We supply drive units to a large maker of robot vacuum cleaners, which reopens our price every year. It needs a left and a right drive wheel module, sprung by the cleaner, for new machines and as spares.

1. 100,000 pairs a year. The price aim is $7.00 a pair, with 3% asked back each year.
2. The cleaner weighs up to 3 kg and puts 12 N on each wheel. A wheel needs 0.1 N m on carpet and 0.25 N m for a few seconds at a threshold. It must reach 0.25 m/s on carpet.
3. The wheel is 65 mm over the tread.
4. The chassis is tooled. Each module swings in two round seats on small bosses, 1.2 mm deep, for 4.6 mm pivots, 30 mm over their ends. With the arm raised, the axle lies 62 mm along from the pivot line and 29.5 mm below it. The middle of the tread is 22.3 mm outboard of the middle between the seats.
5. The arm swings down 20 degrees. The cleaner's spring has a 1.6 mm hook and pulls 84 mm along and 8.5 mm above the pivot line. The upper stop is 15 mm above that line, 72 to 77 mm along.
6. Room for a raised module: 110 mm long, 48 mm wide. Everything but the wheel stays 8 mm off the floor through the whole swing.
7. A pair weighs 280 g at most.
8. The cleaner gives 14.4 V through one two-wire bridge a wheel, limited to 1.5 A and cut after 2 s without travel pulses. Its plug is a five-way XH, 2.5 mm pitch: two motor leads, sensor supply, ground, signal.
9. Travel is reported in steps of 2 mm or finer.
10. A lasting overload must not soften or burn the module.
11. 800 running hours among household dust and hair.
12. A repairer swaps a module whole, without soldering.
13. We mould plastics and assemble by hand. Our moulds have slides but no turning cores, and we have no wiring bench.

## Design

**What one wheel has to do**

At 0.25 m/s a 65 mm wheel turns at 0.25 / 0.0325 = 7.7 rad/s. The threshold's 0.25 N m is a pull of 7.7 N at the tread, so with 12 N on the wheel the tyre needs a friction coefficient of 0.64. The cleaner's bridge has two wires, which rules out a three-phase motor unless we add a driver to each module. The price rules that out too, so I take a brushed 370-size motor: 15 V, 6,750 rpm, 1.2 A stalled, with a shaft at both ends.

The motor gives 0.0195 N m an ampere. I assume that half the power survives the gears. On carpet it then draws 0.1 / (66.7 × 0.5 × 0.0195) + 0.1 = 0.25 A and runs at about 574 rad/s. That allows a ratio of up to 574 / 7.7 = 75. A low ratio costs current, so I settle near the top, at 66.7 to 1. Stalled, the wheel gets 0.67 N m. The gears and axle must survive that, not just the threshold.

**The motor lies along the arm**

Set crosswise beside the wheel, the motor needs 12.2 mm of wheel, 30.8 mm of can and 6.5 mm of rear shaft. That is 49.5 mm before any gear, and the room is 48 mm. Laid along the arm, its barrel is 29.1 mm across and passes between pivot ends 30 mm apart. The shaft then lies square to the axle, and a worm makes the turn.

**Why the worm does not drive the axle directly**

A single worm stage would need a 67-tooth wheel. At module 0.8 its tips reach 27.6 mm from the axle, and with a 2 mm wall the case hangs less than 3 mm off the floor. Module 0.5 fits, but puts 0.67 / 0.0168 = 40 N on much smaller teeth.

So there are two stages. A single-start worm drives 23 teeth of module 0.8, and a 10-tooth pinion on the same piece drives 29 teeth of module 0.9 on the axle. The worm teeth now carry 0.67 / 2.9 / 0.0092 = 25 N at stall. The shafts of the second stage are 18 mm apart. I put the middle shaft almost straight above the axle, only 4.2 mm along the arm. Were it level with the axle, the module would grow by 13.8 mm to 112 mm, over the limit. The worm wheel overlaps the final gear, with 0.5 mm between their faces.

**Straight teeth against a slanting thread**

A wheel for a worm normally has slanted teeth, and these must be unscrewed from the mould. Ours cannot do that, and cutting teeth afterwards costs money. Both gears therefore have straight teeth and leave the mould finished. The worm's pitch is set along its normal to match the wheel's, and its thread is thinned by 0.32 mm to clear the slant and give backlash. The price is a small contact spot, so the materials matter: a turned brass worm on a nylon wheel, in grease. The final gear is acetal, which runs well against nylon. Its teeth see 51 N at stall, or 51 / (0.9 × 4.3 × 0.4) = 33 MPa at the root, taking 0.4 as the form factor. The nylon pinion takes the same 51 N and is weaker once warm and moist; that it survives a stall isn't shown, and its root stress must be worked out before release.

**Carrying a wheel that hangs outside its bearings**

The tread is 12.3 mm outboard of the middle of the outer bush, and the bushes work 18.6 mm apart. The outer one carries 12 × 30.9 / 18.6 = 20 N from the floor, over 5 × 8 mm: 0.5 MPa, light for oil-filled sintered iron. The inner one gets 8 N and is a small bronze bush in a closed boss.

The final gear is dished, and the outer bush's housing reaches into the dish, which saves width. The gear drives the steel axle through two flats 3.5 mm apart. These are the axle's weakest place between gear and hub: 670 / (0.22 × 4.5 × 3.5²) = 55 MPa at stall, which soft headed steel stands. A shim lies on each side of the gear and an E-clip holds the stack. The shim under the clip is picked to set the end play.

**Two halves that keep the shafts in line**

The case is black ABS, split on the plane of the motor shaft, with walls mostly 1.8 to 2 mm thick. Both halves are mirrored left to right; everything inside is common to both sides. Two 4 mm spigots, one to each side of the axle, bring the bushes into line. One sits in a round socket and the other in a slot, which takes up unlike shrinkage. The axle still runs free with its bushes 0.18 mm out of line.

A steel plate screwed to the motor's face wedges into a slot in each half and takes the worm's thrust both ways. Two cradle ribs in each half centre the can. The worm overhangs on the motor's own bearings; a third bearing would have to line up with those two. Instead, a moulded saddle stands 0.1 mm clear of the shaft's tip and catches it when a jammed wheel bends it. A bulkhead and the motor plate part the greased gears from the vented motor.

The pivots are pegs moulded on the halves. They stand only about 1.4 mm proud of the barrel, so the chassis has to be stiff enough to keep them seated. The spring hooks into a 2.2 mm eye on the outer half, and a flat foot on the case's back meets the upper stop.

**Tyre and hub as one piece**

A separate rubber ring would have to be stretched on by hand and could creep round. The TPE tyre is instead shot onto a polypropylene hub, to which it bonds, between flanges that hold it sideways. The axle's knurl is pressed into the hub's blind bore. A worn tyre means a new module.

**Travel pulses without a wire**

A magnet on the wheel would need many poles and a sensor out in the dust. On the motor's rear shaft, a six-pole disc gives three pulses a turn, or 200 a wheel turn: 204 / 200 = 1.02 mm each. One Hall switch cannot tell direction, so the cleaner takes that from its bridge.

The board is soldered straight onto the motor's tags. It carries the Hall switch, and its neck passes through the case to the five-way header, so there are no wires inside. The header is about 28 mm from the pivot, so the plug moves only 10 mm over the swing. A hood backs the board when the plug is pushed in.

A stalled motor makes 1.13² × 12.5 = 16 W. The cleaner cuts that after 2 s. For slow overloads, which still give pulses, the board has a resettable fuse that holds 0.35 A cold.

**Putting it together**

1. Press the axle into the tyred hub. Fit plate, worm, board and magnet to the motor.
2. Press the bushes and the gear pin into the case halves.
3. Pass the axle through the outer half; add shim, final gear, shim and clip.
4. Drop in the compound gear, then the motor. Pointed tooth ends help both find mesh.
5. Grease, close, and drive six screws from the inner side.

A repairer unhooks the spring, pulls one plug and springs the pegs out of their seats.

**Check against the brief**

- Price: not costed. The brushed motor, gears finished in the mould, common inner parts and the absence of wires serve it. Picking a shim costs some labour. A costing must still show the $7.00 and the yearly 3%.
- Carpet speed: met by calculation, 0.28 m/s, if the gears keep half the power.
- Threshold: met on torque, 0.67 N m stalled against 0.25. Grip is to be tested, and so is the fuse, which must ride through 0.49 A for those seconds.
- Wheel, pivots, spring hook, stop and plug: met on size: 65 mm tread, its middle 22.3 mm outboard; 4.6 mm pegs, 30 mm over their ends; eye 84 mm along and 8.5 mm above the pivot line; foot 15 mm above it, flat from 72 to 77 mm along; five-way XH. Whether the short pegs stay seated under load is to be tested, and we have yet to ask the buyer how stiff the seats are.
- Room: met, 98.5 mm long and 43.4 mm wide.
- Floor clearance: met, 13.5 mm raised and 9.6 mm with the arm fully down, at the square corner beyond the axle.
- Mass: about 250 g a pair by estimate; to be tested.
- Travel step: met, 1.02 mm.
- Lasting overload: to be tested. The fuse holds only about 0.26 A at 55 °C, hardly more than carpet takes, so a hot module may trip early. The motor's heat must be worked out, and a fuse chosen that carries carpet and threshold when hot, yet still saves the case.
- 800 hours, dust and hair: to be tested. The weak spots are the worm's small contact, the motor's brushes, the open vent by the motor and the axle opening, which has no seal but its bush. The motor's maker must give the brushes' life at 0.25 A, we must calculate the worm wheel's wear, and vent and axle need a dust guard unless the test clears them.
- Swap without soldering: met.

design.py (build123d, millimetres) builds the pieces and their assembly, and ends with product, the parts list, where each made piece names the folder of its shop programs. Its other words: bodies: what moves as one, the first standing still; joins: how the copies of a body hold; joints: a tree, each at 0 in the pose drawn; couples: gears, screws, belts and cables; cables: drawn only; order: each copy with the way it comes from, and how far; show: about six seconds of the product at work; stands: false if it is held, hung or bolted down; mounted: what a wall, door or bench holds; part_of: the larger machine; yearly: how many are made in a year; spec: the ratings, loads, sizes and flows of such a product; drives: what moves each axis; tolerances: datums, sizes and fits that matter, by piece. Part 1 of 2:

FILE: design.py
"""Left and right drive wheel modules of a robot vacuum cleaner.

In each module a motor lies along the arm and drives the overhung wheel through a worm, a compound gear and a final gear, 66.7 to 1.
A module's own frame: the origin on the axle in the seam plane, x along the arm, y towards the face that meets the floor in use, z along the axle.
"""

import functools
import math

from build123d import *


RIGHT, LEFT = 1, -1  # the way along z that the wheel lies from the seam
LOW = Align.CENTER, Align.CENTER, Align.MIN
HIGH = Align.CENTER, Align.CENTER, Align.MAX
DRAFT = 1
RIB_DRAFT = 0.6
SHUT_OFF_DRAFT = 4  # where steel shuts on steel in a mould
ROOT_R = 0.4  # at the foot of ribs and bosses
LEAD_IN = 0.3

# Tyre
TYRE_D = 65
TYRE_W = 10.6
TYRE_DRAFT = 1.5
LUGS = 22
LUG_W = 5.5
LUG_H = 2.4
LUG_FLANK = 3
LUG_EDGE_R = 0.7
LUG_ROOT_R = 0.6
TREAD_SEAM = 0.1  # the bead that the mould's parting leaves round the middle of the tread
LUG_TURN = {RIGHT: 86, LEFT: 96}

# Hub
RIM_W = 12.2
RIM_OPENING_D = 51
RIM_FLANGE_D = 58
RIM_FLANGE_T = 1.5
RIM_BED_D = 54.6
RIM_EDGE_R = 0.6
WEB_T = 1.8
WEB_RECESS = 0.7
CROWN_D = 13
RING_RIB_D = 32.7
HUB_RIB_T = 1.1
HUB_RIB_Z = -4.6
SPOKES = 6
RIM_RIBS = 24
HUB_BOSS_D = 10.7
HUB_BORE_D = 5
HUB_LAND = 5.5  # the straight part of the bore, under a drafted mouth
HUB_TURN = {RIGHT: 27, LEFT: 15}
TREAD_Z = 22.3  # seam to the middle of the tread

# Gears: a single-start worm, a worm wheel with its pinion, and the final gear.
# The shop's moulds have no turning cavities, so both gears have straight teeth in place of slanted ones, and pull finished from the mould
# The worm has its wheel's base pitch, and so rolls truly on the straight teeth; it bears on them 1 to either side of its axis, within the face.
PRESSURE_ANGLE = 20
TOOTH_ROOT_R = 0.4  # times the module
TOOTH_LEAD_IN = 0.4  # the ends of teeth that slide into mesh are pointed by so much
WORM_MODULE = 0.8
WORM_PITCH_D = 5.6
WORM_THINNING = 0.32  # off the brass thread, not the nylon teeth: half for its slant across them and half of backlash
WORM_L = 8
WORM_BORE = 2  # pressed on the knurl of the motor shaft
WORM_WHEEL_TEETH = 23
WORM_WHEEL_Z = -2.8, 1.8
GEAR_MODULE = 0.9
PINION_TEETH = 10
FINAL_TEETH = 29
PINION_SHIFT, FINAL_SHIFT = 0.4, 0.145  # both outwards, for roots of like strength
PINION_TOPPING, FINAL_TOPPING = 0.1, 0.05  # off the tips
GEAR_CENTRES = 18  # at which those shifts mesh
BACKLASH = 0.14  # half off the pinion and half off the final gear
LEAD_ANGLE = math.degrees(math.asin(WORM_MODULE / WORM_PITCH_D))
WORM_LEAD = math.pi * WORM_PITCH_D * math.tan(math.radians(LEAD_ANGLE))
WORM_D = WORM_PITCH_D + 2 * WORM_MODULE
WORM_ROOT_D = WORM_PITCH_D - 2.5 * WORM_MODULE
WORM_ROOT_W = WORM_LEAD / 2 + WORM_THINNING - 2.5 * WORM_MODULE * math.tan(math.radians(PRESSURE_ANGLE))
WORM_CENTRES = (WORM_WHEEL_TEETH * WORM_MODULE + WORM_PITCH_D) / 2
GEAR_RATIO = FINAL_TEETH / PINION_TEETH
RATIO = WORM_WHEEL_TEETH * GEAR_RATIO
GEAR_WEB_T = 1.6
PINION_TOP = 7
COMPOUND_HUB_D = 6
COMPOUND_HUB_Z = -3.4
COMPOUND_RIM_D = 12.4
COMPOUND_BORE = 3.1
COMPOUND_LAND = 7.8  # the straight part of the bore, under a drafted mouth
COMPOUND_PLAY = 0.15  # at each end
FINAL_RIM_Z = 2.3, 6.6
FINAL_RIM_D = 19.6
FINAL_HUB_D = 9
FINAL_HUB_HALF = 4.4
GATE_WITNESS = 0.1  # the ring that its cut gate leaves on the inner end
FINAL_HUB_END = GATE_WITNESS - FINAL_HUB_HALF
FINAL_FIT = 0.04  # on the axle's flats

# Motor, 370 size, with the encoder magnet on its rear shaft
MOTOR_D = 24.4
MOTOR_L = 30.8
MOTOR_X = -17.4  # its front face
MOTOR_Y = -29.5
MOTOR_BOSS_D = 6.4
MOTOR_BOSS_H = 1.5
MOTOR_HOLES, MOTOR_HOLE_DEPTH = 17, 3.5  # the 370's face: two M3 round a 6.4 boss
MOTOR_TAG = 1.8, 0.4, 2.8
MOTOR_COLLAR = 4.4, 3.2, 0.4  # the nylon brush holder stands out round each tag, and keeps the board off the steel end cap
MOTOR_TAG_R = 8.4
MOTOR_SHAFT_D = 2
MOTOR_KNURL_D = 2.04  # a knurl under the worm, drawn as a plain round over its crests
MOTOR_SHAFT_FRONT = 20.5
MOTOR_SHAFT_REAR = 6.5
MOTOR_VOLTS, MOTOR_RPM = 15, 6750
FREE_AMPS, RUNNING_AMPS, MOTOR_AMPS = 0.1, 0.19, 1.2  # free, running and stalled
SUPPLY_VOLTS = 14.4
EFFICIENCY = 0.5  # of the whole train
FUSE_AMPS, FUSE_OHMS = 0.35, 0.25  # what the resettable fuse on the board holds, and its resistance when cold
MOTOR_OHMS = MOTOR_VOLTS / MOTOR_AMPS
MOTOR_CONSTANT = (MOTOR_VOLTS - FREE_AMPS * MOTOR_OHMS) / (MOTOR_RPM * math.pi / 30)  # N m an ampere
WHEEL_RATED, WHEEL_PEAK = (MOTOR_CONSTANT * (amps - FREE_AMPS) * RATIO * EFFICIENCY for amps in (RUNNING_AMPS, SUPPLY_VOLTS / (MOTOR_OHMS + FUSE_OHMS)))
WHEEL_SPEED = math.degrees((SUPPLY_VOLTS - FREE_AMPS * (MOTOR_OHMS + FUSE_OHMS)) / MOTOR_CONSTANT) / RATIO  # running free
WHEEL_LOAD, WHEEL_TORQUE = 12, 0.25  # N from the floor under a 3 kg cleaner, and N m for the seconds that it climbs a threshold
MOTOR_REAR_X = MOTOR_X - MOTOR_L
MAGNET_D = 14
MAGNET_T = 2.5
MAGNET_GAP = 2.1  # to the board, 1 over the Hall switch
GEAR_Y = MOTOR_Y + WORM_CENTRES
GEAR_X = -math.sqrt(GEAR_CENTRES**2 - GEAR_Y**2)
MESH_ANGLE = math.degrees(math.atan2(-GEAR_Y, -GEAR_X))
COMPOUND_TURN = -90  # a tooth points at the worm
FINAL_TURN = 180 + MESH_ANGLE + (MESH_ANGLE - COMPOUND_TURN) / GEAR_RATIO + 180 / FINAL_TEETH
WORM_END_X = GEAR_X + WORM_L / 2

# Motor plate: screwed to the motor's face and wedged in a slot of each case half, it takes the worm's thrust both ways and the motor's torque
PLATE_L, PLATE_W, PLATE_T = 25.6, 12.9, 1.21
PLATE_CORNER_R = 1
PLATE_BORE, PLATE_HOLE_D = MOTOR_BOSS_D + 0.1, 3.2
PLATE_GRIP = 0.08  # at the bottom of the slots
PLATE_SLOT_Z = 3.4  # where their cheeks begin, clear of the screws' heads
MOTOR_SCREW_D, MOTOR_SCREW_L, MOTOR_SCREW_HEAD_D, MOTOR_SCREW_HEAD_H = 3, 4, 5.7, 1.65  # ISO 7380

# Board and header; the header has the sizes of JST XH, five ways, top entry
BOARD_T = 1
BOARD_X = MOTOR_REAR_X - MOTOR_COLLAR[2]  # its back
BOARD_D = 21
BOARD_HOLE_D = 6.6  # centres on the motor's rear boss
BOARD_NECK_W = 11
BOARD_PLAY = 0.4  # all round in the case's slot, which takes the tolerances of can and board and backs the neck when the plug is pulled
BOARD_SLOT = BOARD_T + 2 * BOARD_PLAY, BOARD_NECK_W + 2 * BOARD_PLAY
BOARD_HEAD_GAP = 0.5  # over the ledge
BOARD_HEAD_W = 14.2
BOARD_TOP_Y = 1
BOARD_CORNER_R = 0.5
TAG_SLOT = 2.3, 1
WAYS = 5
WAY_PITCH = 2.5
HEADER_L = 14.9
HEADER_H = 7
HEADER_BACK, HEADER_FRONT = 3.4, 2.35  # from the row of pins
HEADER_WALL = 0.8
HEADER_FLOOR = 1.9
HEADER_NOTCH = 1.8, 1, 1
HEADER_PIN = 0.64
HEADER_TAIL = 3.4
HEADER_HOLE_D = 0.95
HEADER_Y = BOARD_TOP_Y - HEADER_BACK
LABEL = 14.4, 0.1, 5.8

# Case
WALL = 2
FLOOR = 1.8
CASE_HALF = 8.3
CASE_EDGE_R = 1.4
ROUND_R = 19
CORNER_R = 5
ARM_Y = 10.5
ARM_END_X = -43
ARM_CORNER_R = 1.6
LEDGE_Y = -5.3
LEDGE_END_X = -58
NOSE_X = -66
NOSE_Y = -23
BACK_Y = -44.5
WAIST_Y = -36
WAIST_X = -11.5, -7, 4, 7  # where the back steps in under the worm, and out again to the foot that meets the chassis' stop
ROOM_HALF = CASE_HALF - FLOOR
GEAR_ROOM_D, GEAR_ROOM_Z = 29, 7  # the floor is sunk round the final gear
HOOD_X, HOOD_Y = BOARD_X + BOARD_PLAY, 2.4
HOOD_HALF = 5.8
HOOD_WALL = 1.5
HOOD_NOTCH = 3  # clears the header's pins
BARREL_END_X = -16.1
BARREL_R = 14.35
BARREL_BAND_R = 14.55
BARREL_BANDS_X = -26, -48
BARREL_BAND_W = 1.2
BARREL_NOSE_X, BARREL_NOSE_R = -64.8, 13.2
BARREL_NOSE_EDGE_R = 2
BARREL_NOSE_LEAN = 16
BARREL_ROOM_R = 12.55
CRADLE_X = -21.5, -45.5
CRADLE_W = 1.4
CRADLE_GRIP = 0.08
STEADY_X, STEADY_T = WORM_END_X + 2, 1.4  # a saddle round the motor shaft's tip, which bears only when a jammed wheel bends the shaft
STEADY_PLAY = 0.2  # on the diameter
PLAY = 0.1
VENT_X = -41, -24
VENT_Y = MOTOR_Y + 9.8, MOTOR_Y + 12.6
VENT_NOTCH = 2, 1.2
OPEN_STEP_D, SHUT_STEP_D = 23, 18
STEP_Z = 10.2
PAD_D, PAD_Y, PAD_Z = 26, -15, 10  # the rounded swelling over the compound gear
PAD_EDGE_R = 1.6
OPEN_BOSS_D, OPEN_BOSS_Z = 15, 12
SHUT_BOSS_D, SHUT_BOSS_Z = 13.2, 12.5
PAST_Z = BARREL_BAND_R + 1  # clear of the whole half
SEAM_GAP = 0.15  # the shadow line round the seam
LIP_T = 0.95
LIP_H = 1
LIP_PLAY = 0.1  # the lip only keeps dust out: two spigots set the halves to each other
LIP_LEAD_IN = 0.2
RIB_T = 1.2
PARTITION_Y, PARTITION_END_X = -14, -45.5
EYE_AT = 22, -38  # for the cleaner's suspension spring
EYE_D, EYE_HOLE_D, EYE_T = 6, 2.2, 3.6

# Suspension pivot: a peg on each case half. Fitted, the arm rocks on them through 20 degrees, 19 at the wheel; the seats, spring and stops are the cleaner's.
PIVOT_X, PIVOT_Y = -62, MOTOR_Y
PEG_D, PEG_Z = 4.6, 15
PEG_EDGE_R = 0.5
PEG_CORE_D = 1.6
SEAM_Y = PEG_Z

# Case screws
SCREW_D, SCREW_L, SCREW_HEAD_D, SCREW_HEAD_H = 2.3, 10, 4.4, 1.9
SCREW_SEAT_Z = 3.4
SCREWS = [(-59.6, -21), (-58.3, -37.5), (-35.5, 3), (-23.5, -7), (12.3, 12.3), (11.8, -29)]
BOSS_TIES = {2: (-35.5, ARM_Y), 3: (-23.5, PARTITION_Y), 4: (ROUND_R, 12.3), 5: (ROUND_R, -29)}  # where a rib ties each free boss to a wall
SCREW_BOSS_D, SCREW_CUP_D = 5, 7
PILOT_D, CLEARANCE_D, COUNTERBORE_D = 1.75, 2.7, 4.8
PILOT_DEPTH, NOSE_PILOT_DEPTH = 7.1, 8.6
SPIGOTS = SCREWS[3], SCREWS[4]  # on the bosses to either side of the axle; they bring its two bushes into line
SPIGOT_D, SPIGOT_H, SPIGOT_BOSS_D = 4, 1.4, 5.6
SPIGOT_FIT = 0.04
SPIGOT_TRAVEL = 0.8  # the second socket is a slot that points at the first, and takes up unlike shrinkage of the halves
SPIGOT_LINE = math.atan2(SPIGOTS[0][1] - SPIGOTS[1][1], SPIGOTS[0][0] - SPIGOTS[1][0])

# Axle and bearings
AXLE_D = 5
AXLE_FIT, JOURNAL_FIT = 0.06, 0.08  # the axle runs free with its bushes 0.18 out of line
AXLE_FLATS = 3.5
AXLE_BREAK = 0.2
JOURNAL_D = 3
AXLE_END_Z, AXLE_STEP_Z, AXLE_TOP_Z = -10.4, -6.4, 26.1
KNURL_D, KNURL_L = 5.1, 11.5  # DIN 82 RAA 0.5, drawn as its blank; the rolled crests stand 0.25 over it and bite 0.35 into the hub
KNURL_LEAD = 0.5
OUTER_BUSH = AXLE_D, 9, 8
OUTER_BUSH_Z = 6
INNER_BUSH = JOURNAL_D, 6, 4
INNER_BUSH_Z = 6.8
BUSH_GRIP = 0.1  # over the crush ribs; the hub shuts in the outer bush and the axle's step the inner one
BUSH_RELIEF = 0.2  # on the diameter between the ribs
CRUSH_RIBS, CRUSH_RIB_W = 8, 0.9
BUSH_SHOULDER_T = 1
BUSH_SEAT_WALL = 1.8
SHIM_D, SHIM_T = 10, 0.5  # DIN 988; the one under the E-clip is picked in steps of 0.1 to set the wheel's end play
CLIP_GROOVE_D, CLIP_D, CLIP_T = 3.2, 7, 0.6  # DIN 6799
CLIP_GROOVE_W = CLIP_T + 0.05
CLIP_Z = -FINAL_HUB_HALF - SHIM_T  # the side of its groove towards the gear
END_PLAY = 0.1  # at the hub; the wheel has 0.25 in all
HUB_FACE_Z = OUTER_BUSH_Z + OUTER_BUSH[2] + END_PLAY
PIN_D, PIN_L = 3, 20  # ISO 8734
PIN_TOP_Z = 12  # the bottom of its seat in the outer case
PIN_GRIP, PIN_PLAY = 0.05, 0.1  # pressed into the outer case, and a slip fit in the inner one
PIN_LEAD_IN = 0.5  # on the pin and in both seats
PIN_BOSS_D = 6.6


def slope(degrees):
    return math.tan(math.radians(degrees))


def rounded_polygon(corners):
    """A face through corners (x, y) or (x, y, radius)."""
    with BuildSketch() as shape:
        Polygon(*[corner[:2] for corner in corners], align=None)
        for x, y, radius in (corner for corner in corners if len(corner) == 3):
            fillet(shape.vertices().sort_by_distance((x, y, 0))[0], radius)
    return shape.sketch


def turned(corners, axis=Axis.Z):
    """A solid of revolution from corners (r, z), or from corners (x, r) about the x axis."""
    plane = Plane.XZ if axis == Axis.Z else Plane.XY
    with BuildPart() as solid:
        with BuildSketch(plane):
            add(rounded_polygon(corners))
        revolve(axis=axis)
    return solid.part


def drafted_side(thickness, z0, z1, draft, rooted):
    """One side of a boss or rib as corners (half width, z); a rooted one runs into a floor at z1 with a radius."""
    wide = thickness / 2 + abs(z1 - z0) * slope(draft)
    if rooted:
        return [(thickness / 2, z0), (wide, z1, ROOT_R), (wide + 2 * ROOT_R, z1), (wide + 2 * ROOT_R, z1 + ROOT_R)]
    return [(thickness / 2, z0), (wide, z1)]


def post(d, z0, z1, draft=RIB_DRAFT, rooted=False):
    """A drafted round boss or core pin, d across at z0, that widens towards z1."""
    side = drafted_side(d, z0, z1, draft, rooted)
    return turned([(0, z0), *side, (0, side[-1][1])])


def rib(start, end, thickness, z0, z1, rooted=False):
    """A drafted rib from start to end, that thickens from its edge at z0 towards its root at z1."""
    run = Vector(*end) - Vector(*start)
    side = drafted_side(thickness, z0, z1, RIB_DRAFT, rooted)
    with BuildPart() as solid:
        with BuildSketch(Plane(origin=(*start, 0), x_dir=Vector(0, 0, 1).cross(run), z_dir=run)):
            add(rounded_polygon(side + [(-x, *rest) for x, *rest in reversed(side)]))
        extrude(amount=run.length, dir=run.normalized())
    return solid.part


def gear_outline(module, teeth, shift=0, thinning=0, topping=0):
    """Involute teeth with rounded roots, one of them on +x."""
    pressure, pitch_r, fillet_r = math.radians(PRESSURE_ANGLE), module * teeth / 2, TOOTH_ROOT_R * module
    base_r, tip_r, root_r = pitch_r * math.cos(pressure), pitch_r + module * (1 + shift) - topping, pitch_r - module * (1.25 - shift)
    thickness = module * (math.pi / 2 + 2 * shift * slope(PRESSURE_ANGLE)) - thinning

    def half_angle(r):
        roll = math.acos(min(base_r / r, 1))
        return thickness / (2 * pitch_r) + math.tan(pressure) - pressure - math.tan(roll) + roll

    def polar(r, angle):
        return r * math.cos(angle), r * math.sin(angle)

    # The root's radius runs into the involute, or into the radial flank under the base circle.
    centre_r = root_r + fillet_r
    foot_r, root_angle = math.sqrt(centre_r**2 - fillet_r**2), half_angle(base_r) + math.asin(fillet_r / centre_r)
    if foot_r > base_r:
        foot_r, root_angle = math.hypot(base_r, math.sqrt(centre_r**2 - base_r**2) - fillet_r), half_angle(centre_r) + fillet_r / base_r
    start_r = max(base_r, foot_r)
    radii = [start_r + (tip_r - start_r) * (k / 5) ** 1.6 for k in range(6)]
    with BuildSketch() as outline:
        with BuildLine():
            for tooth in range(teeth):
                middle = 2 * math.pi * tooth / teeth
                for way in (-1, 1):
                    flank = [polar(r, middle + way * half_angle(r)) for r in radii]
                    foot = polar(foot_r, middle + way * half_angle(foot_r))
                    Spline(flank)
                    if foot_r < base_r:
                        Line(foot, flank[0])
                    RadiusArc(foot, polar(root_r, middle + way * root_angle), way * fillet_r)
                RadiusArc(polar(tip_r, middle - half_angle(tip_r)), polar(tip_r, middle + half_angle(tip_r)), -tip_r)
                RadiusArc(polar(root_r, middle + root_angle), polar(root_r, middle + 2 * math.pi / teeth - root_angle), -root_r)
        make_face()
    return outline.sketch


def pointed_teeth(start, end, module, teeth, shift=0, thinning=0, topping=0):
    """A toothed wheel from z = start to end, where its teeth are pointed to slide into mesh."""
    shoulder = end - math.copysign(TOOTH_LEAD_IN, end - start)
    with BuildPart() as wheel:
        for z, less in ((start, 0), (shoulder, 0), (end, TOOTH_LEAD_IN)):
            with BuildSketch(Plane.XY.offset(z)):
                add(gear_outline(module, teeth, shift, thinning + less, topping + less))
        loft(ruled=True)
    return wheel.part


# ---------------------------------------------------------------- case


@functools.cache
def case_outline(inset=0):
    """The case at its seam: the round end over the final gear, the arm, the ledge under the header, the nose and the back."""
    crease = -math.sqrt(ROUND_R**2 - ARM_Y**2), ARM_Y
    corners = [
        (ARM_END_X, ARM_Y, ARM_CORNER_R), (ARM_END_X, LEDGE_Y, 0), (LEDGE_END_X, LEDGE_Y, 3), (NOSE_X, NOSE_Y, 20), (NOSE_X, BACK_Y, 8),
        (WAIST_X[0], BACK_Y, 3), (WAIST_X[1], WAIST_Y, 3), (WAIST_X[2], WAIST_Y, 3), (WAIST_X[3], BACK_Y, 3),
        (ROUND_R, BACK_Y, 3), (ROUND_R, ROUND_R, CORNER_R),
    ]
    with BuildSketch() as outline:
        with BuildLine():
            Polyline(crease, *[corner[:2] for corner in corners], (0, ROUND_R))
            RadiusArc((0, ROUND_R), crease, -ROUND_R)
        make_face()
        for x, y, radius in corners:
            if radius:
                fillet(outline.vertices().sort_by_distance((x, y, 0))[0], radius)
        if inset:
            offset(amount=-inset)
    return outline.sketch


def barrel(profile, inset, end_x):
    """The half barrel round the motor from corners (x, r), trimmed to the case's drafted outline and to its end wall."""
    with BuildPart() as solid:
        with Locations((0, MOTOR_Y)):
            add(turned([(NOSE_X - 1, 0), (end_x + 1, 0), (end_x + 1, profile[0][1]), *profile], Axis.X))
        extrude(case_outline(inset), PAST_Z, taper=DRAFT, mode=Mode.INTERSECT)
        split(bisect_by=Plane(origin=(end_x, 0, 0), z_dir=(-1, 0, -slope(RIB_DRAFT))))
    return solid.part


def barrel_nose(inset):
    """Corners (x, r) of the barrel's rounded end."""
    x, r = BARREL_NOSE_X + inset, BARREL_NOSE_R - inset
    return [(x, r, BARREL_NOSE_EDGE_R), (x - r / 2 * slope(BARREL_NOSE_LEAN), r / 2), (NOSE_X - 1, r / 2)]


def plate_slot():
    """The slot for the motor plate: open at the seam, and a wedge between its cheeks."""
    bottom = (PLATE_T - PLATE_GRIP) / 2
    mouth = bottom + (ROOM_HALF - PLATE_SLOT_Z) * slope(RIB_DRAFT)
    side = [(mouth + LEAD_IN + 0.1, 0), (mouth + LEAD_IN, PLATE_SLOT_Z), (mouth, PLATE_SLOT_Z + 2 * LEAD_IN), (bottom, ROOM_HALF)]
    with BuildPart() as slot:
        with BuildSketch(Plane.XZ.offset(-MOTOR_Y)):
            with Locations((MOTOR_X + PLATE_T / 2, 0)):
                add(rounded_polygon(side + [(-x, z) for x, z in reversed(side)]))
        extrude(amount=PLATE_L / 2 + 2 * PLAY, both=True)
        extrude(case_outline(WALL), ROOM_HALF, taper=DRAFT, mode=Mode.INTERSECT)
    return slot.part


def pin_seat(d, mouth, bottom, draft):
    """A blind hole for the gear pin, d across at its bottom, with a lead-in."""
    r = d / 2 + (bottom - mouth) * slope(draft)
    return turned([(0, mouth), (r + PIN_LEAD_IN, mouth), (r, mouth + PIN_LEAD_IN), (d / 2, bottom), (0, bottom)])


def pilot_hole(mouth, bottom):
    """The hole in which a case screw forms its thread, with a lead-in."""
    lead, r = SCREW_D / 2 + PLAY, PILOT_D / 2 + (bottom - mouth) * slope(RIB_DRAFT)
    return turned([(0, mouth), (lead, mouth), (r, mouth + lead - r), (PILOT_D / 2, bottom), (0, bottom)])


def bush_seat(d, bottom, mouth):
    """The hole for a bush of diameter d: drafted, with straight crush ribs that start as ramps inside its mouth."""
    way, crest = math.copysign(1, mouth - bottom), (d - BUSH_GRIP) / 2
    with BuildPart() as crush_rib:
        with BuildSketch(Plane.XZ):
            add(rounded_polygon([(crest, bottom), (crest, mouth - way * 2 * LEAD_IN), (crest + LEAD_IN, mouth), (crest + 1, mouth), (crest + 1, bottom)]))
        revolve(axis=Axis.Z)
        Box(d + 2, CRUSH_RIB_W, 2 * PAST_Z, align=(Align.MIN, Align.CENTER, Align.CENTER), mode=Mode.INTERSECT)
    with BuildPart() as seat:
        add(post(d + BUSH_RELIEF, bottom, mouth))
        with PolarLocations(0, CRUSH_RIBS):
            add(crush_rib.part, mode=Mode.SUBTRACT)
    return seat.part


@functools.cache
def case_skin(outer):
    """The outside of a case half as one solid, seam on z = 0; outer is the half next to the wheel."""
    bands = [corner for x in BARREL_BANDS_X for corner in (
        (x + BARREL_BAND_W, BARREL_R), (x + BARREL_BAND_W / 2, BARREL_BAND_R), (x - BARREL_BAND_W / 2, BARREL_BAND_R), (x - BARREL_BAND_W, BARREL_R))]
    step_d, step_edge_r, boss_d, boss_z = (OPEN_STEP_D, CASE_EDGE_R, OPEN_BOSS_D, OPEN_BOSS_Z) if outer else (SHUT_STEP_D, ROOT_R, SHUT_BOSS_D, SHUT_BOSS_Z)
    with BuildPart() as skin:
        extrude(case_outline(), CASE_HALF, taper=DRAFT)
        fillet(skin.faces().sort_by(Axis.Z)[-1].edges(), CASE_EDGE_R)
        add(barrel([*bands, *barrel_nose(0)], 0, BARREL_END_X))

        # pivot peg
        with Locations((PIVOT_X, PIVOT_Y)):
            add(turned([(0, CASE_HALF), (PEG_D / 2 + (PEG_Z - CASE_HALF) * slope(RIB_DRAFT), CASE_HALF), (PEG_D / 2, PEG_Z, PEG_EDGE_R), (0, PEG_Z)]))

        # stepped boss on the axle line, and the swelling behind it
        add(turned([(0, ROOM_HALF), (step_d / 2 + 0.3, ROOM_HALF), (step_d / 2, STEP_Z, step_edge_r), (boss_d / 2 + 0.1, STEP_Z), (boss_d / 2, boss_z, 0.5), (0, boss_z)]))
        with Locations((0, PAD_Y)):
            add(turned([(0, ROOM_HALF), (PAD_D / 2 + 0.6, ROOM_HALF), (PAD_D / 2, PAD_Z, PAD_EDGE_R), (0, PAD_Z)]))

        # hood behind the header
        with BuildPart(mode=Mode.PRIVATE) as hood:
            with BuildSketch():
                add(rounded_polygon([(HOOD_X, LEDGE_Y - 1), (ARM_END_X + 1, LEDGE_Y - 1), (ARM_END_X + 1, HOOD_Y), (HOOD_X, HOOD_Y)]))
            extrude(amount=HOOD_HALF, taper=RIB_DRAFT)
            fillet(hood.faces().sort_by(Axis.Z)[-1].edges().sort_by(Axis.X)[0], CASE_EDGE_R)
        add(hood.part)

        if outer:
            with Locations((GEAR_X, GEAR_Y)):
                add(post(PIN_BOSS_D, PIN_TOP_Z + FLOOR, CASE_HALF, 3))  # closes the gear pin's seat
            with BuildSketch():
                with Locations((EYE_AT[0] - EYE_D / 4, EYE_AT[1])):
                    SlotCenterToCenter(EYE_D / 2, EYE_D)
            extrude(amount=EYE_T, taper=DRAFT)
    return skin.part


@functools.cache
def case_room(outer):
    """The room in a case half, between its bosses, cradles and ribs."""
    bulkhead, cradle_r = MOTOR_X + PLAY + MOTOR_D / 2 * slope(RIB_DRAFT), (MOTOR_D - CRADLE_GRIP) / 2
    cradles = [corner for x in CRADLE_X for corner in (
        (x + CRADLE_W, BARREL_ROOM_R), (x + CRADLE_W / 2, cradle_r), (x - CRADLE_W / 2, cradle_r), (x - CRADLE_W, BARREL_ROOM_R))]
    plate_x, plate_top = MOTOR_X + PLATE_T / 2, MOTOR_Y + PLATE_L / 2
    pin_face = (PINION_TOP if outer else -COMPOUND_HUB_Z) + COMPOUND_PLAY
    seat_d = (OUTER_BUSH if outer else INNER_BUSH)[1] + 2 * BUSH_SEAT_WALL
    seat_z = OUTER_BUSH_Z - BUSH_SHOULDER_T if outer else INNER_BUSH_Z
    with BuildPart() as room:
        extrude(case_outline(WALL), ROOM_HALF, taper=DRAFT)
        fillet(room.faces().sort_by(Axis.Z)[-1].edges(), ROOT_R)

        # cheeks of the motor plate's slot, and the bay with the motor's two cradles
        add(rib((plate_x, BACK_Y), (plate_x, plate_top + RIB_T), PLATE_T + 2 * RIB_T, PLATE_SLOT_Z, ROOM_HALF), mode=Mode.SUBTRACT)
        add(barrel([*cradles, (BOARD_X, BARREL_ROOM_R), *barrel_nose(FLOOR)], WALL, bulkhead))

        # the step and the swelling are cored
        add(post((OPEN_STEP_D if outer else SHUT_STEP_D) - 2 * FLOOR, STEP_Z - FLOOR, ROOM_HALF - 1, 5))
        with Locations((0, PAD_Y)):
            add(post(PAD_D - 2 * FLOOR, PAD_Z - FLOOR, ROOM_HALF - 1, 5))

        # bulkhead between motor bay and gear chamber, which the motor plate closes, and the partition over the motor
        add(rib((plate_x, plate_top), (plate_x, ARM_Y), RIB_T, 0, PAST_Z), mode=Mode.SUBTRACT)
        add(plate_slot())
        add(rib((plate_x, PARTITION_Y), (PARTITION_END_X, PARTITION_Y), RIB_T, 0, ROOM_HALF, rooted=True), mode=Mode.SUBTRACT)
        with Locations((PARTITION_END_X, PARTITION_Y)):
            add(post(RIB_T + 0.3, 0, ROOM_HALF, DRAFT, rooted=True), mode=Mode.SUBTRACT)

        # steady for the tip of the motor shaft
        steady_top = MOTOR_Y + MOTOR_SHAFT_D / 2 + RIB_T
        add(rib((STEADY_X, WAIST_Y), (STEADY_X, steady_top), STEADY_T, 0, ROOM_HALF, rooted=True), mode=Mode.SUBTRACT)
        with Locations((STEADY_X, steady_top)):
            add(post(STEADY_T + 0.2, 0, PAD_Z), mode=Mode.SUBTRACT)
        with Locations(Pos(STEADY_X, MOTOR_Y) * Rot(0, 90, 0)):
            Cylinder((MOTOR_SHAFT_D + STEADY_PLAY) / 2, 2 * STEADY_T)

        # screw bosses
        for k, at in enumerate(SCREWS):
            free = k in BOSS_TIES
            with Locations(at):
                add(post(SPIGOT_BOSS_D if at in SPIGOTS else SCREW_BOSS_D, 0, ROOM_HALF if free else PAST_Z, rooted=free), mode=Mode.SUBTRACT)
                if not outer:
                    add(post(SCREW_CUP_D, 0 if at in SPIGOTS else SCREW_SEAT_Z - FLOOR, ROOM_HALF if free else PAST_Z, rooted=free), mode=Mode.SUBTRACT)
        add(rib(SCREWS[0], (NOSE_X, SCREWS[0][1] + 2.5), SCREW_BOSS_D - 1, 0, PAST_Z), mode=Mode.SUBTRACT)
        for k, wall in BOSS_TIES.items():
            add(rib(SCREWS[k], wall, RIB_T, LIP_H + 0.6, ROOM_HALF, rooted=True), mode=Mode.SUBTRACT)

        # sunk floor round the final gear, bush seat and gear pin boss
        if outer:
            add(post(GEAR_ROOM_D, GEAR_ROOM_Z, 0))
        add(post(seat_d, seat_z, STEP_Z), mode=Mode.SUBTRACT)
        with Locations((GEAR_X, GEAR_Y)):
            add(post(PIN_BOSS_D, pin_face, STEP_Z), mode=Mode.SUBTRACT)

        # slot for the board's neck, and the pocket in the hood
        board_x = BOARD_X - BOARD_T / 2
        add(rib((board_x, MOTOR_Y), (board_x, LEDGE_Y), BOARD_SLOT[0], BOARD_SLOT[1] / 2, 0))
        with BuildSketch():
            add(rounded_polygon([(HOOD_X + HOOD_WALL, LEDGE_Y + 1), (ARM_END_X, LEDGE_Y + 1), (ARM_END_X, HOOD_Y - HOOD_WALL), (HOOD_X + HOOD_WALL, HOOD_Y - HOOD_WALL)]))
        extrude(amount=HOOD_HALF - HOOD_WALL, taper=SHUT_OFF_DRAFT)

        # holes that are cored from the seam
        with Locations((PIVOT_X, PIVOT_Y)):
            add(post(PEG_CORE_D, PEG_Z - FLOOR, ROOM_HALF))
        with Locations((GEAR_X, GEAR_Y)):
            add(pin_seat(PIN_D - PIN_GRIP, pin_face, PIN_TOP_Z, 0) if outer else pin_seat(PIN_D + PIN_PLAY, pin_face, PIN_L - PIN_TOP_Z + 3 * PLAY, RIB_DRAFT))
        if outer:
            for at in SCREWS:
                with Locations(at):
                    add(pilot_hole(-SPIGOT_H if at in SPIGOTS else 0, NOSE_PILOT_DEPTH if at[0] < MOTOR_REAR_X else PILOT_DEPTH))
        else:
            bottom = INNER_BUSH_Z + INNER_BUSH[2]
            add(bush_seat(INNER_BUSH[1], bottom, INNER_BUSH_Z))
            add(post(JOURNAL_D + 1, bottom + 0.3, bottom, 10))
    return room.part


@functools.cache
def case_openings(outer):
    """The holes and windows of a case half that are formed from outside."""
    with BuildPart() as openings:
        with Locations((BOARD_X, HEADER_Y)):
            add(rib((-1, 0), (HOOD_NOTCH, 0), HOOD_NOTCH, 0, CASE_HALF))
        if outer:
            add(bush_seat(OUTER_BUSH[1], OUTER_BUSH_Z, OPEN_BOSS_Z))
            add(post(AXLE_D + 1, OUTER_BUSH_Z - BUSH_SHOULDER_T, OUTER_BUSH_Z, 5))
            with Locations(EYE_AT):
                add(post(EYE_HOLE_D, 0, CASE_HALF, DRAFT))
        else:
            with Locations(*SCREWS):
                add(post(CLEARANCE_D, 0, SCREW_SEAT_Z))
                add(post(COUNTERBORE_D, SCREW_SEAT_Z, PAST_Z, 0.5))
            vent_y, vent_w = sum(VENT_Y) / 2, VENT_Y[1] - VENT_Y[0]
            with BuildSketch(Plane.XY.offset(ROOM_HALF - 1)):
                with Locations((sum(VENT_X) / 2, vent_y)):
                    Rectangle(VENT_X[1] - VENT_X[0], vent_w)
                with Locations((VENT_X[0] + VENT_NOTCH[0] / 2, VENT_Y[0])):
                    Rectangle(VENT_NOTCH[0], 2 * VENT_NOTCH[1])
            extrude(amount=PAST_Z - ROOM_HALF, taper=-DRAFT)
    return openings.part


def case_lip(play):
    """The stepped lip along the seam; it stops at the board's slot."""
    with BuildSketch() as lip:
        add(case_outline(WALL - LIP_T - play))
        add(case_outline(WALL + play), mode=Mode.SUBTRACT)
        with Locations((BOARD_X - BOARD_T / 2, LEDGE_Y)):
            Rectangle(BOARD_SLOT[0] + 2 - 4 * play, 3 * WALL, mode=Mode.SUBTRACT)
    return lip.sketch


@functools.cache
def case_register(outer):
    """The lip and the two spigots that stand over the outer half's seam, or the groove and the sockets for them in the inner half, with its shadow line."""
    r = (SPIGOT_D if outer else SPIGOT_D + SPIGOT_FIT) / 2
    with BuildPart() as register:
        if outer:
            extrude(case_lip(0), LIP_H, dir=(0, 0, -1))
            chamfer(register.faces().sort_by(Axis.Z)[0].edges(), LIP_LEAD_IN)
            with Locations(*SPIGOTS):
                add(turned([(0, 0), (r, 0), (r, LEAD_IN - SPIGOT_H), (r - LEAD_IN, -SPIGOT_H), (0, -SPIGOT_H)]))
                add(pilot_hole(-SPIGOT_H, PILOT_DEPTH), mode=Mode.SUBTRACT)
        else:
            extrude(case_lip(LIP_PLAY), LIP_H + 2 * PLAY, dir=(0, 0, 1))
            extrude(case_outline(-SEAM_GAP) - case_outline(SEAM_GAP), SEAM_GAP, dir=(0, 0, 1))
            with BuildSketch(Plane.XY.offset(2 * PLAY), mode=Mode.PRIVATE) as sockets:
                with Locations(SPIGOTS[0]):
                    Circle(r)
                with Locations(SPIGOTS[1]):
                    SlotCenterToCenter(SPIGOT_TRAVEL, 2 * r, rotation=math.degrees(SPIGOT_LINE))
            extrude(sockets.sketch, SPIGOT_H)
            extrude(sockets.sketch, -2 * PLAY, taper=-45)
    return register.part


@functools.cache
def case_half(outer, towards):
    """A case half whose outside lies towards +z or -z of the seam."""
    with BuildPart() as half:
        add(case_skin(outer))
        add(case_room(outer), mode=Mode.SUBTRACT)
        add(case_openings(outer), mode=Mode.SUBTRACT)
        add(case_register(outer), mode=Mode.ADD if outer else Mode.SUBTRACT)
        if towards < 0:
            mirror(about=Plane.XY, mode=Mode.REPLACE)
    return half.part


def make_right_outer_case():
    return case_half(True, RIGHT)


def make_right_inner_case():
    return case_half(False, -RIGHT)


def make_left_outer_case():
    return case_half(True, LEFT)


def make_left_inner_case():
    return case_half(False, -LEFT)


def make_motor_plate():
    with BuildPart() as plate:
        with BuildSketch():
            RectangleRounded(PLATE_W, PLATE_L, PLATE_CORNER_R)
            Circle(PLATE_BORE / 2, mode=Mode.SUBTRACT)
            with GridLocations(0, MOTOR_HOLES, 1, 2):
                Circle(PLATE_HOLE_D / 2, mode=Mode.SUBTRACT)
        extrude(amount=PLATE_T)
    return plate.part


# ---------------------------------------------------------------- wheel


def rim_channel():
    """The tyre's seat in the rim, as corners (r, z) from the inner flange to the outer one."""
    side = RIM_W / 2 - RIM_FLANGE_T
    return [(RIM_FLANGE_D / 2, -side), (RIM_BED_D / 2, -side + 0.1), (RIM_BED_D / 2, side - 0.1), (RIM_FLANGE_D / 2, side)]


@functools.cache
def make_hub():
    half, web_out = RIM_W / 2, RIM_W / 2 - WEB_RECESS
    web_in, face, bottom = web_out - WEB_T, HUB_FACE_Z - TREAD_Z, AXLE_TOP_Z - TREAD_Z
    ring_root = HUB_RIB_T / 2 + (web_in - HUB_RIB_Z) * slope(DRAFT)
    mouth_r = HUB_BORE_D / 2 + (bottom - HUB_LAND - face - LEAD_IN) * slope(RIB_DRAFT)
    with BuildPart() as hub:
        add(turned([
            (0, bottom), (HUB_BORE_D / 2, bottom), (HUB_BORE_D / 2, bottom - HUB_LAND), (mouth_r, face + LEAD_IN), (mouth_r + LEAD_IN, face),
            (HUB_BOSS_D / 2 - 0.1, face, 0.4), (HUB_BOSS_D / 2 + 0.1, web_in),
            (RING_RIB_D / 2 - ring_root, web_in), (RING_RIB_D / 2 - HUB_RIB_T / 2, HUB_RIB_Z - 0.2), (RING_RIB_D / 2 + HUB_RIB_T / 2, HUB_RIB_Z - 0.2), (RING_RIB_D / 2 + ring_root, web_in),
            (RIM_OPENING_D / 2 - 0.2, web_in), (RIM_OPENING_D / 2, -half, RIM_EDGE_R), (RIM_FLANGE_D / 2, -half, RIM_EDGE_R),
            *rim_channel(),
            (RIM_FLANGE_D / 2, half, RIM_EDGE_R), (RIM_OPENING_D / 2 + 0.7, half, 0.5), (RIM_OPENING_D / 2, web_out, 0.5),
            (CROWN_D / 2 + 1, web_out, 1), (CROWN_D / 2 - 1, half, 1), (0, half),
        ]))
        with PolarLocations(0, SPOKES):
            add(rib((HUB_BOSS_D / 2 - 1, 0), (RING_RIB_D / 2, 0), HUB_RIB_T, HUB_RIB_Z, web_in))
        with PolarLocations(0, RIM_RIBS):
            add(rib((RING_RIB_D / 2, 0), (RIM_OPENING_D / 2 + 0.5, 0), HUB_RIB_T, HUB_RIB_Z, web_in))
        fillet(hub.edges().filter_by_position(Axis.Z, web_in - 0.01, web_in + 0.01), ROOT_R)
    return hub.part


def lug_flanks(foot, width):
    """The wedge between a lug's flanks, from radius foot to beyond the tread, width across at the tread."""
    ends = [(r, width / 2 + (TYRE_D / 2 - r) * slope(LUG_FLANK)) for r in (foot, TYRE_D / 2 + 1)]
    return rounded_polygon([(r, -y) for r, y in ends] + ends[::-1])


def lug_root(root):
    """The blends between a lug's flanks and the tread at radius root; their ends lie just under both."""
    flank, sunk = LUG_W / 2 + LUG_H * slope(LUG_FLANK), 0.05
    toe_y = flank + LUG_ROOT_R
    toe, heel = (math.sqrt(root**2 - toe_y**2) - sunk, toe_y), (root + LUG_ROOT_R, flank - 2 * sunk)
    with BuildSketch() as blends:
        with BuildLine():
            Polyline((toe[0] - LUG_ROOT_R, 0), (toe[0] - LUG_ROOT_R, toe_y), toe)
            RadiusArc(toe, heel, -2 * LUG_ROOT_R)
            Line(heel, (heel[0], 0))
            mirror(about=Plane.XZ)
        make_face()
    return blends.sketch


@functools.cache
def make_tyre():
    half, top, root = TYRE_W / 2, TYRE_D / 2 - TREAD_SEAM, TYRE_D / 2 - LUG_H
    lean = half * slope(TYRE_DRAFT)
    foot = root - 0.8
    seam = [(root + out * TREAD_SEAM, way * 1.5 * TREAD_SEAM) for out, way in ((0, 1), (1, 1), (1, -1), (0, -1))]
    with BuildPart() as lug:
        extrude(lug_flanks(foot, LUG_W), half, taper=TYRE_DRAFT)
        Cone(top, top - lean, half, align=LOW, mode=Mode.INTERSECT)
        fillet([edge for edge in lug.edges() if edge.center().Z > 1 and edge.center().X > foot + 0.5], LUG_EDGE_R)
        extrude(lug_root(root), half - LUG_EDGE_R / 2, taper=TYRE_DRAFT)
        mirror(about=Plane.XY)
        with BuildSketch() as bead:
            add(lug_flanks(foot + TREAD_SEAM, LUG_W + 2 * TREAD_SEAM))
            Circle(TYRE_D / 2, mode=Mode.INTERSECT)
            fillet(bead.vertices().filter_by_position(Axis.X, root, TYRE_D), LUG_EDGE_R + TREAD_SEAM)
        extrude(amount=1.5 * TREAD_SEAM, both=True)
    with BuildPart() as tyre:
        add(turned([*rim_channel(), (RIM_FLANGE_D / 2, half), (root - lean, half), *seam, (root - lean, -half), (RIM_FLANGE_D / 2, -half)]))
        with PolarLocations(0, LUGS):
            add(lug.part)
    return tyre.part


def axle_profile():
    """Corners (r, z) of the axle, from the inner journal to the end in the hub."""
    r, journal = (AXLE_D - AXLE_FIT) / 2, (JOURNAL_D - JOURNAL_FIT) / 2
    return [
        (0, AXLE_END_Z), (journal - LEAD_IN, AXLE_END_Z), (journal, AXLE_END_Z + LEAD_IN), (journal, AXLE_STEP_Z), (r - AXLE_BREAK, AXLE_STEP_Z), (r, AXLE_STEP_Z + AXLE_BREAK),
        (r, CLIP_Z - CLIP_GROOVE_W), (CLIP_GROOVE_D / 2, CLIP_Z - CLIP_GROOVE_W), (CLIP_GROOVE_D / 2, CLIP_Z), (r, CLIP_Z),
        (r, AXLE_TOP_Z - KNURL_L), (KNURL_D / 2, AXLE_TOP_Z - KNURL_L), (KNURL_D / 2, AXLE_TOP_Z - KNURL_LEAD), (KNURL_D / 2 - KNURL_LEAD, AXLE_TOP_Z), (0, AXLE_TOP_Z),
    ]


def axle_flats():
    """What is missing from the round at the two flats that drive the final gear."""
    with BuildPart() as flats:
        with Locations((0, 0, FINAL_HUB_HALF)), GridLocations(AXLE_FLATS + AXLE_D, 0, 2, 1):
            Box(AXLE_D, AXLE_D, FINAL_HUB_HALF - AXLE_END_Z, align=HIGH)
    return flats.part


def make_axle():
    with BuildPart() as axle:
        add(turned(axle_profile()))
        add(axle_flats(), mode=Mode.SUBTRACT)
    return axle.part


# ---------------------------------------------------------------- gears


def final_gear_bore():
    with BuildPart() as bore:
        with BuildSketch():
            Circle(AXLE_D / 2)
            Rectangle(AXLE_FLATS + FINAL_FIT, AXLE_D + 1, mode=Mode.INTERSECT)
        extrude(amount=FINAL_HUB_HALF, both=True)
    return bore.part


@functools.cache
def make_final_gear():
    low, high = FINAL_RIM_Z
    with BuildPart() as gear:
        with BuildSketch(Plane.XY.offset(low)):
            add(gear_outline(GEAR_MODULE, FINAL_TEETH, FINAL_SHIFT, BACKLASH / 2, FINAL_TOPPING))
        extrude(amount=high - low)
        add(post(FINAL_RIM_D, low + GEAR_WEB_T, high, 2), mode=Mode.SUBTRACT)
        add(turned([(0, FINAL_HUB_END), (FINAL_HUB_D / 2 - 0.1, FINAL_HUB_END), (FINAL_HUB_D / 2, low), (FINAL_HUB_D / 2, low + GEAR_WEB_T), (FINAL_HUB_D / 2 - 0.1, FINAL_HUB_HALF), (0, FINAL_HUB_HALF)]))
        fillet([edge for edge in gear.edges().filter_by(GeomType.CIRCLE).filter_by_position(Axis.Z, low, low + GEAR_WEB_T) if edge.is_closed], ROOT_R)
        add(final_gear_bore(), mode=Mode.SUBTRACT)
        with Locations((0, 0, FINAL_HUB_HALF)):
            Cone(AXLE_FLATS / 2, AXLE_D / 2 + LEAD_IN, (AXLE_D - AXLE_FLATS) / 2 + LEAD_IN, align=HIGH, mode=Mode.SUBTRACT)
    return gear.part


def compound_gear_bore():
    r, land = COMPOUND_BORE / 2, COMPOUND_HUB_Z + COMPOUND_LAND
    mouth_r = r + (PINION_TOP - LEAD_IN - land) * slope(RIB_DRAFT)
    return turned([(0, COMPOUND_HUB_Z), (r, COMPOUND_HUB_Z), (r, land), (mouth_r, PINION_TOP - LEAD_IN), (mouth_r + LEAD_IN, PINION_TOP), (0, PINION_TOP)])


@functools.cache
def make_compound_gear():
    low, high = WORM_WHEEL_Z
    web = high - GEAR_WEB_T
    with BuildPart() as gear:
        add(pointed_teeth(high, low, WORM_MODULE, WORM_WHEEL_TEETH))
        add(post(COMPOUND_RIM_D, web, low, 3), mode=Mode.SUBTRACT)
        add(post(COMPOUND_HUB_D, COMPOUND_HUB_Z, high, DRAFT))
        fillet(gear.edges().filter_by(GeomType.CIRCLE).filter_by_position(Axis.Z, web - 0.01, web + 0.01), ROOT_R)
        add(pointed_teeth(high, PINION_TOP, GEAR_MODULE, PINION_TEETH, PINION_SHIFT, BACKLASH / 2, PINION_TOPPING))
        add(compound_gear_bore(), mode=Mode.SUBTRACT)
    return gear.part


@functools.cache
def make_worm():
    half, turns = WORM_L / 2, math.ceil(WORM_L / 2 / WORM_LEAD + 0.5)
    mouth = WORM_ROOT_W / 2 + (WORM_D + 0.2 - WORM_ROOT_D) / 2 * slope(PRESSURE_ANGLE)
    with BuildPart() as groove:
        with BuildSketch(Plane.XZ):
            add(rounded_polygon([(WORM_ROOT_D / 2, -WORM_ROOT_W / 2), (WORM_D / 2 + 0.1, -mouth), (WORM_D / 2 + 0.1, mouth), (WORM_ROOT_D / 2, WORM_ROOT_W / 2)]))
        with BuildLine() as path:
            Helix(WORM_LEAD, WORM_LEAD, WORM_PITCH_D / 2)
        sweep(path=path.line, is_frenet=True)
    with BuildPart() as worm:
        add(turned([
            (WORM_BORE / 2, -half), (WORM_D / 2, -half), (WORM_D / 2, half - 0.5), (WORM_D / 2 - 0.5, half),
            (WORM_BORE / 2 + LEAD_IN, half), (WORM_BORE / 2, half - LEAD_IN),
        ]), rotation=(0, 0, 45))
        for k in range(2 * turns):
            with Locations((0, 0, (k - turns) * WORM_LEAD)):
                add(groove.part, mode=Mode.SUBTRACT)
    return worm.part


# ---------------------------------------------------------------- board


def make_board():
    head_low, top = LEDGE_Y + BOARD_HEAD_GAP - MOTOR_Y, BOARD_TOP_Y - MOTOR_Y
    with BuildPart() as board:
        with BuildSketch() as outline:
            Circle(BOARD_D / 2)
            with Locations((0, top / 2)):
                Rectangle(BOARD_NECK_W, top)
            with Locations((0, (head_low + top) / 2)):
                Rectangle(BOARD_HEAD_W, top - head_low)
            fillet(outline.vertices().filter_by_position(Axis.Y, 1, top), BOARD_CORNER_R)
            Circle(BOARD_HOLE_D / 2, mode=Mode.SUBTRACT)
            with GridLocations(0, 2 * MOTOR_TAG_R, 1, 2):
                SlotOverall(*TAG_SLOT, mode=Mode.SUBTRACT)
            with Locations((0, HEADER_Y - MOTOR_Y)), GridLocations(WAY_PITCH, 0, WAYS, 1):
                Circle(HEADER_HOLE_D / 2, mode=Mode.SUBTRACT)
        extrude(amount=BOARD_T)
    return board.part

# ---------------------------------------------------------------- bought parts


def make_header():
    depth, middle = HEADER_BACK + HEADER_FRONT, (HEADER_BACK - HEADER_FRONT) / 2
    with BuildPart() as header:
        with Locations((0, middle)):
            Box(HEADER_L, depth, HEADER_H, align=LOW)
        with Locations((0, middle, HEADER_FLOOR)):
            Box(HEADER_L - 2 * HEADER_WALL, depth - 2 * HEADER_WALL, HEADER_H, align=LOW, mode=Mode.SUBTRACT)
        with Locations((0, -HEADER_FRONT, HEADER_H / 2)), GridLocations((WAYS - 1) * WAY_PITCH, 0, 2, 1):
            Box(1.5, 3 * HEADER_WALL, HEADER_H, align=LOW, mode=Mode.SUBTRACT)  # keyways for the plug
        with Locations((0, HEADER_BACK)), GridLocations(WAY_PITCH, 0, WAYS, 1):
            Box(HEADER_NOTCH[0], 2 * HEADER_NOTCH[1], HEADER_NOTCH[2], align=LOW, mode=Mode.SUBTRACT)
        with Locations((0, 0, -HEADER_TAIL)), GridLocations(WAY_PITCH, 0, WAYS, 1):
            Box(HEADER_PIN, HEADER_PIN, HEADER_TAIL + HEADER_H - 1, align=LOW)
    return header.part


def make_label():
    with BuildPart() as label:
        Box(*LABEL, align=(Align.CENTER, Align.MIN, Align.MAX))
    return label.part


def make_motor():
    with BuildPart() as motor:
        Cylinder(MOTOR_D / 2, MOTOR_L, align=HIGH)
        fillet(motor.edges().sort_by(Axis.Z)[-1], 0.9)
        Cylinder(MOTOR_BOSS_D / 2, MOTOR_BOSS_H, align=LOW)
        with Locations((0, 0, -MOTOR_L)):
            Cylinder(MOTOR_BOSS_D / 2, MOTOR_BOSS_H, align=HIGH)
            with GridLocations(0, 2 * MOTOR_TAG_R, 1, 2):
                Box(*MOTOR_COLLAR, align=HIGH)
                Box(*MOTOR_TAG, align=HIGH)
        with GridLocations(0, MOTOR_HOLES, 1, 2):
            Cylinder(MOTOR_SCREW_D / 2, MOTOR_HOLE_DEPTH, align=HIGH, mode=Mode.SUBTRACT)
        Cylinder(MOTOR_SHAFT_D / 2 + 0.02, 3 * MOTOR_L, mode=Mode.SUBTRACT)
    return motor.part


def make_motor_shaft():
    with BuildPart() as shaft:
        with Locations((0, 0, MOTOR_SHAFT_FRONT)):
            Cylinder(MOTOR_SHAFT_D / 2, MOTOR_SHAFT_FRONT + MOTOR_L + MOTOR_SHAFT_REAR, align=HIGH)
        with Locations((0, 0, GEAR_X - MOTOR_X)):
            Cylinder(MOTOR_KNURL_D / 2, WORM_L)
        chamfer([shaft.edges().sort_by(Axis.Z)[end] for end in (0, -1)], LEAD_IN)
    return shaft.part


def ring(bore, outside, length, edge=0):
    with BuildPart() as solid:
        Cylinder(outside / 2, length, align=LOW)
        Hole(bore / 2)
        if edge:
            chamfer(solid.edges().filter_by(GeomType.CIRCLE), edge)
    return solid.part


def make_encoder_magnet():
    return ring(MOTOR_SHAFT_D - 0.04, MAGNET_D, MAGNET_T, 0.2)  # rubber-bonded, with a push-fit bore as sold


def make_outer_bush():
    return ring(*OUTER_BUSH, LEAD_IN)


def make_inner_bush():
    return ring(*INNER_BUSH, LEAD_IN)


def make_shim():
    return ring(AXLE_D, SHIM_D, SHIM_T)


def make_e_clip():
    with BuildPart() as clip:
        with BuildSketch():
            Circle(CLIP_D / 2)
            Circle(CLIP_GROOVE_D / 2, mode=Mode.SUBTRACT)
            Polygon((0, 0), (1.1, -1.35), (CLIP_D / 2, -1.5), (CLIP_D / 2, 1.5), (1.1, 1.35), align=None, mode=Mode.SUBTRACT)
        extrude(amount=CLIP_T)
    return clip.part


def make_gear_pin():
    with BuildPart() as pin:
        with Locations((0, 0, PIN_LEAD_IN)):
            Cylinder(PIN_D / 2, PIN_L - PIN_LEAD_IN, align=LOW)
        fillet(pin.edges().sort_by(Axis.Z)[-1], 0.08 * PIN_D)
        Cone(PIN_D / 2 - PIN_LEAD_IN * slope(15), PIN_D / 2, PIN_LEAD_IN, align=LOW)
    return pin.part


def make_motor_screw():
    r, head = MOTOR_SCREW_D / 2, MOTOR_SCREW_HEAD_D / 2
    with BuildPart() as screw:
        add(turned([
            (0, -MOTOR_SCREW_L), (r - LEAD_IN, -MOTOR_SCREW_L), (r, LEAD_IN - MOTOR_SCREW_L), (r, 0),
            (head, 0), (head, 0.25), (head - 0.9, MOTOR_SCREW_HEAD_H - 0.3, 2), (1.25, MOTOR_SCREW_HEAD_H), (0, MOTOR_SCREW_HEAD_H),
        ]))
        with BuildSketch(Plane.XY.offset(MOTOR_SCREW_HEAD_H)):
            RegularPolygon(1, 6, major_radius=False)
        extrude(amount=-1.05, mode=Mode.SUBTRACT)
    return screw.part


def make_case_screw():
    with BuildPart() as screw:
        add(turned([(0, -SCREW_L), (0.25, -SCREW_L), (SCREW_D / 2, 0.8 * SCREW_D - SCREW_L), (SCREW_D / 2, 0), (SCREW_HEAD_D / 2, 0), (SCREW_HEAD_D / 2, SCREW_HEAD_H, 0.8), (0, SCREW_HEAD_H)]))
        with Locations((0, 0, SCREW_HEAD_H)), PolarLocations(0, 2, angular_range=180):
            Box(SCREW_D, 0.5, 1.1, align=HIGH, mode=Mode.SUBTRACT)
    return screw.part


# ---------------------------------------------------------------- places

SIDES = RIGHT, LEFT
NAMES = {RIGHT: "right", LEFT: "left"}


def module(side):
    """A module's frame, as it lies on its back with the wheel outboard."""
    return Pos(0, -side * SEAM_Y, -BACK_Y) * Rot(90, 0, 0)


def across(side, z, turn=0, at=(0, 0), inward=False):
    """The place of a piece whose z runs along the axle, at z from the seam towards the wheel."""
    return module(side) * Pos(*at, side * z) * Rot(0, 0, turn) * Rot(180 * ((side < 0) != inward), 0, 0)


def along(side, x, y=MOTOR_Y, backward=False):
    """The place of a piece whose z runs along the motor shaft."""
    return module(side) * Pos(x, y) * Rot(0, -90 if backward else 90, 0)


def point(side, x, y, z=0):
    return [round(v, 3) for v in (module(side) * Pos(x, y, side * z)).position]


if __name__ == "__main__":
    board_face = BOARD_X - BOARD_T
    plate, motor_screw = make_motor_plate(), make_motor_screw()
    hub, tyre, axle, final_gear, compound, worm = make_hub(), make_tyre(), make_axle(), make_final_gear(), make_compound_gear(), make_worm()
    board, header, label, motor, shaft, magnet = make_board(), make_header(), make_label(), make_motor(), make_motor_shaft(), make_encoder_magnet()
    outer_bush, inner_bush, shim, clip, pin, screw = make_outer_bush(), make_inner_bush(), make_shim(), make_e_clip(), make_gear_pin(), make_case_screw()
    assembly = Compound(children=[
        module(RIGHT) * make_right_outer_case(),  # Right outer case-1
        module(RIGHT) * make_right_inner_case(),  # Right inner case-1
        module(LEFT) * make_left_outer_case(),  # Left outer case-1
        module(LEFT) * make_left_inner_case(),  # Left inner case-1
        *[across(side, TREAD_Z, HUB_TURN[side]) * hub for side in SIDES],  # Hub
        *[across(side, TREAD_Z, LUG_TURN[side]) * tyre for side in SIDES],  # Tyre
        *[across(side, 0, FINAL_TURN) * axle for side in SIDES],  # Axle
        *[across(side, 0, FINAL_TURN) * final_gear for side in SIDES],  # Final gear
        *[across(side, z) * shim for side in SIDES for z in (FINAL_HUB_HALF, -FINAL_HUB_HALF - SHIM_T)],  # Shim
        *[across(side, CLIP_Z - CLIP_T, FINAL_TURN) * clip for side in SIDES],  # E-clip
        *[across(side, OUTER_BUSH_Z) * outer_bush for side in SIDES],  # Outer bush
        *[across(side, -INNER_BUSH_Z, inward=True) * inner_bush for side in SIDES],  # Inner bush
        *[across(side, PIN_TOP_Z, at=(GEAR_X, GEAR_Y), inward=True) * pin for side in SIDES],  # Gear pin
        *[across(side, 0, COMPOUND_TURN, (GEAR_X, GEAR_Y)) * compound for side in SIDES],  # Compound gear
        *[along(side, MOTOR_X) * motor for side in SIDES],  # Motor
        *[along(side, MOTOR_X) * shaft for side in SIDES],  # Motor shaft
        *[along(side, MOTOR_X) * plate for side in SIDES],  # Motor plate
        *[along(side, MOTOR_X + PLATE_T, MOTOR_Y + way * MOTOR_HOLES / 2) * motor_screw for side in SIDES for way in (-1, 1)],  # Motor screw
        *[along(side, GEAR_X, backward=True) * Rot(0, 0, 90) * worm for side in SIDES],  # Worm
        *[along(side, board_face - MAGNET_GAP, backward=True) * magnet for side in SIDES],  # Encoder magnet
        *[along(side, BOARD_X, backward=True) * board for side in SIDES],  # Motor board
        *[along(side, board_face, HEADER_Y, backward=True) * header for side in SIDES],  # Header
        *[along(side, board_face - HEADER_H, BOARD_TOP_Y, backward=True) * label for side in SIDES],  # Label
        *[across(side, -SCREW_SEAT_Z, at=at, inward=True) * screw for side in SIDES for at in SCREWS],  # Case screw
    ])


# ---------------------------------------------------------------- product


def copy(piece, side, k=1, each=1):
    """The name of a module's k-th copy of a piece, of which it has so many."""
    return f"{piece}-{SIDES.index(side) * each + k}"


def case(half, side):
    return f"{NAMES[side].capitalize()} {half} case-1"


def screws(side):
    return [copy("Case screw", side, k + 1, len(SCREWS)) for k in range(len(SCREWS))]


def motor_screws(side):
    return [copy("Motor screw", side, k, 2) for k in (1, 2)]


def arm(side):
    fixed = "Outer bush", "Inner bush", "Gear pin", "Motor", "Motor plate", "Motor board", "Header", "Label"
    return [case("outer", side), case("inner", side), *[copy(piece, side) for piece in fixed], *motor_screws(side), *screws(side)]
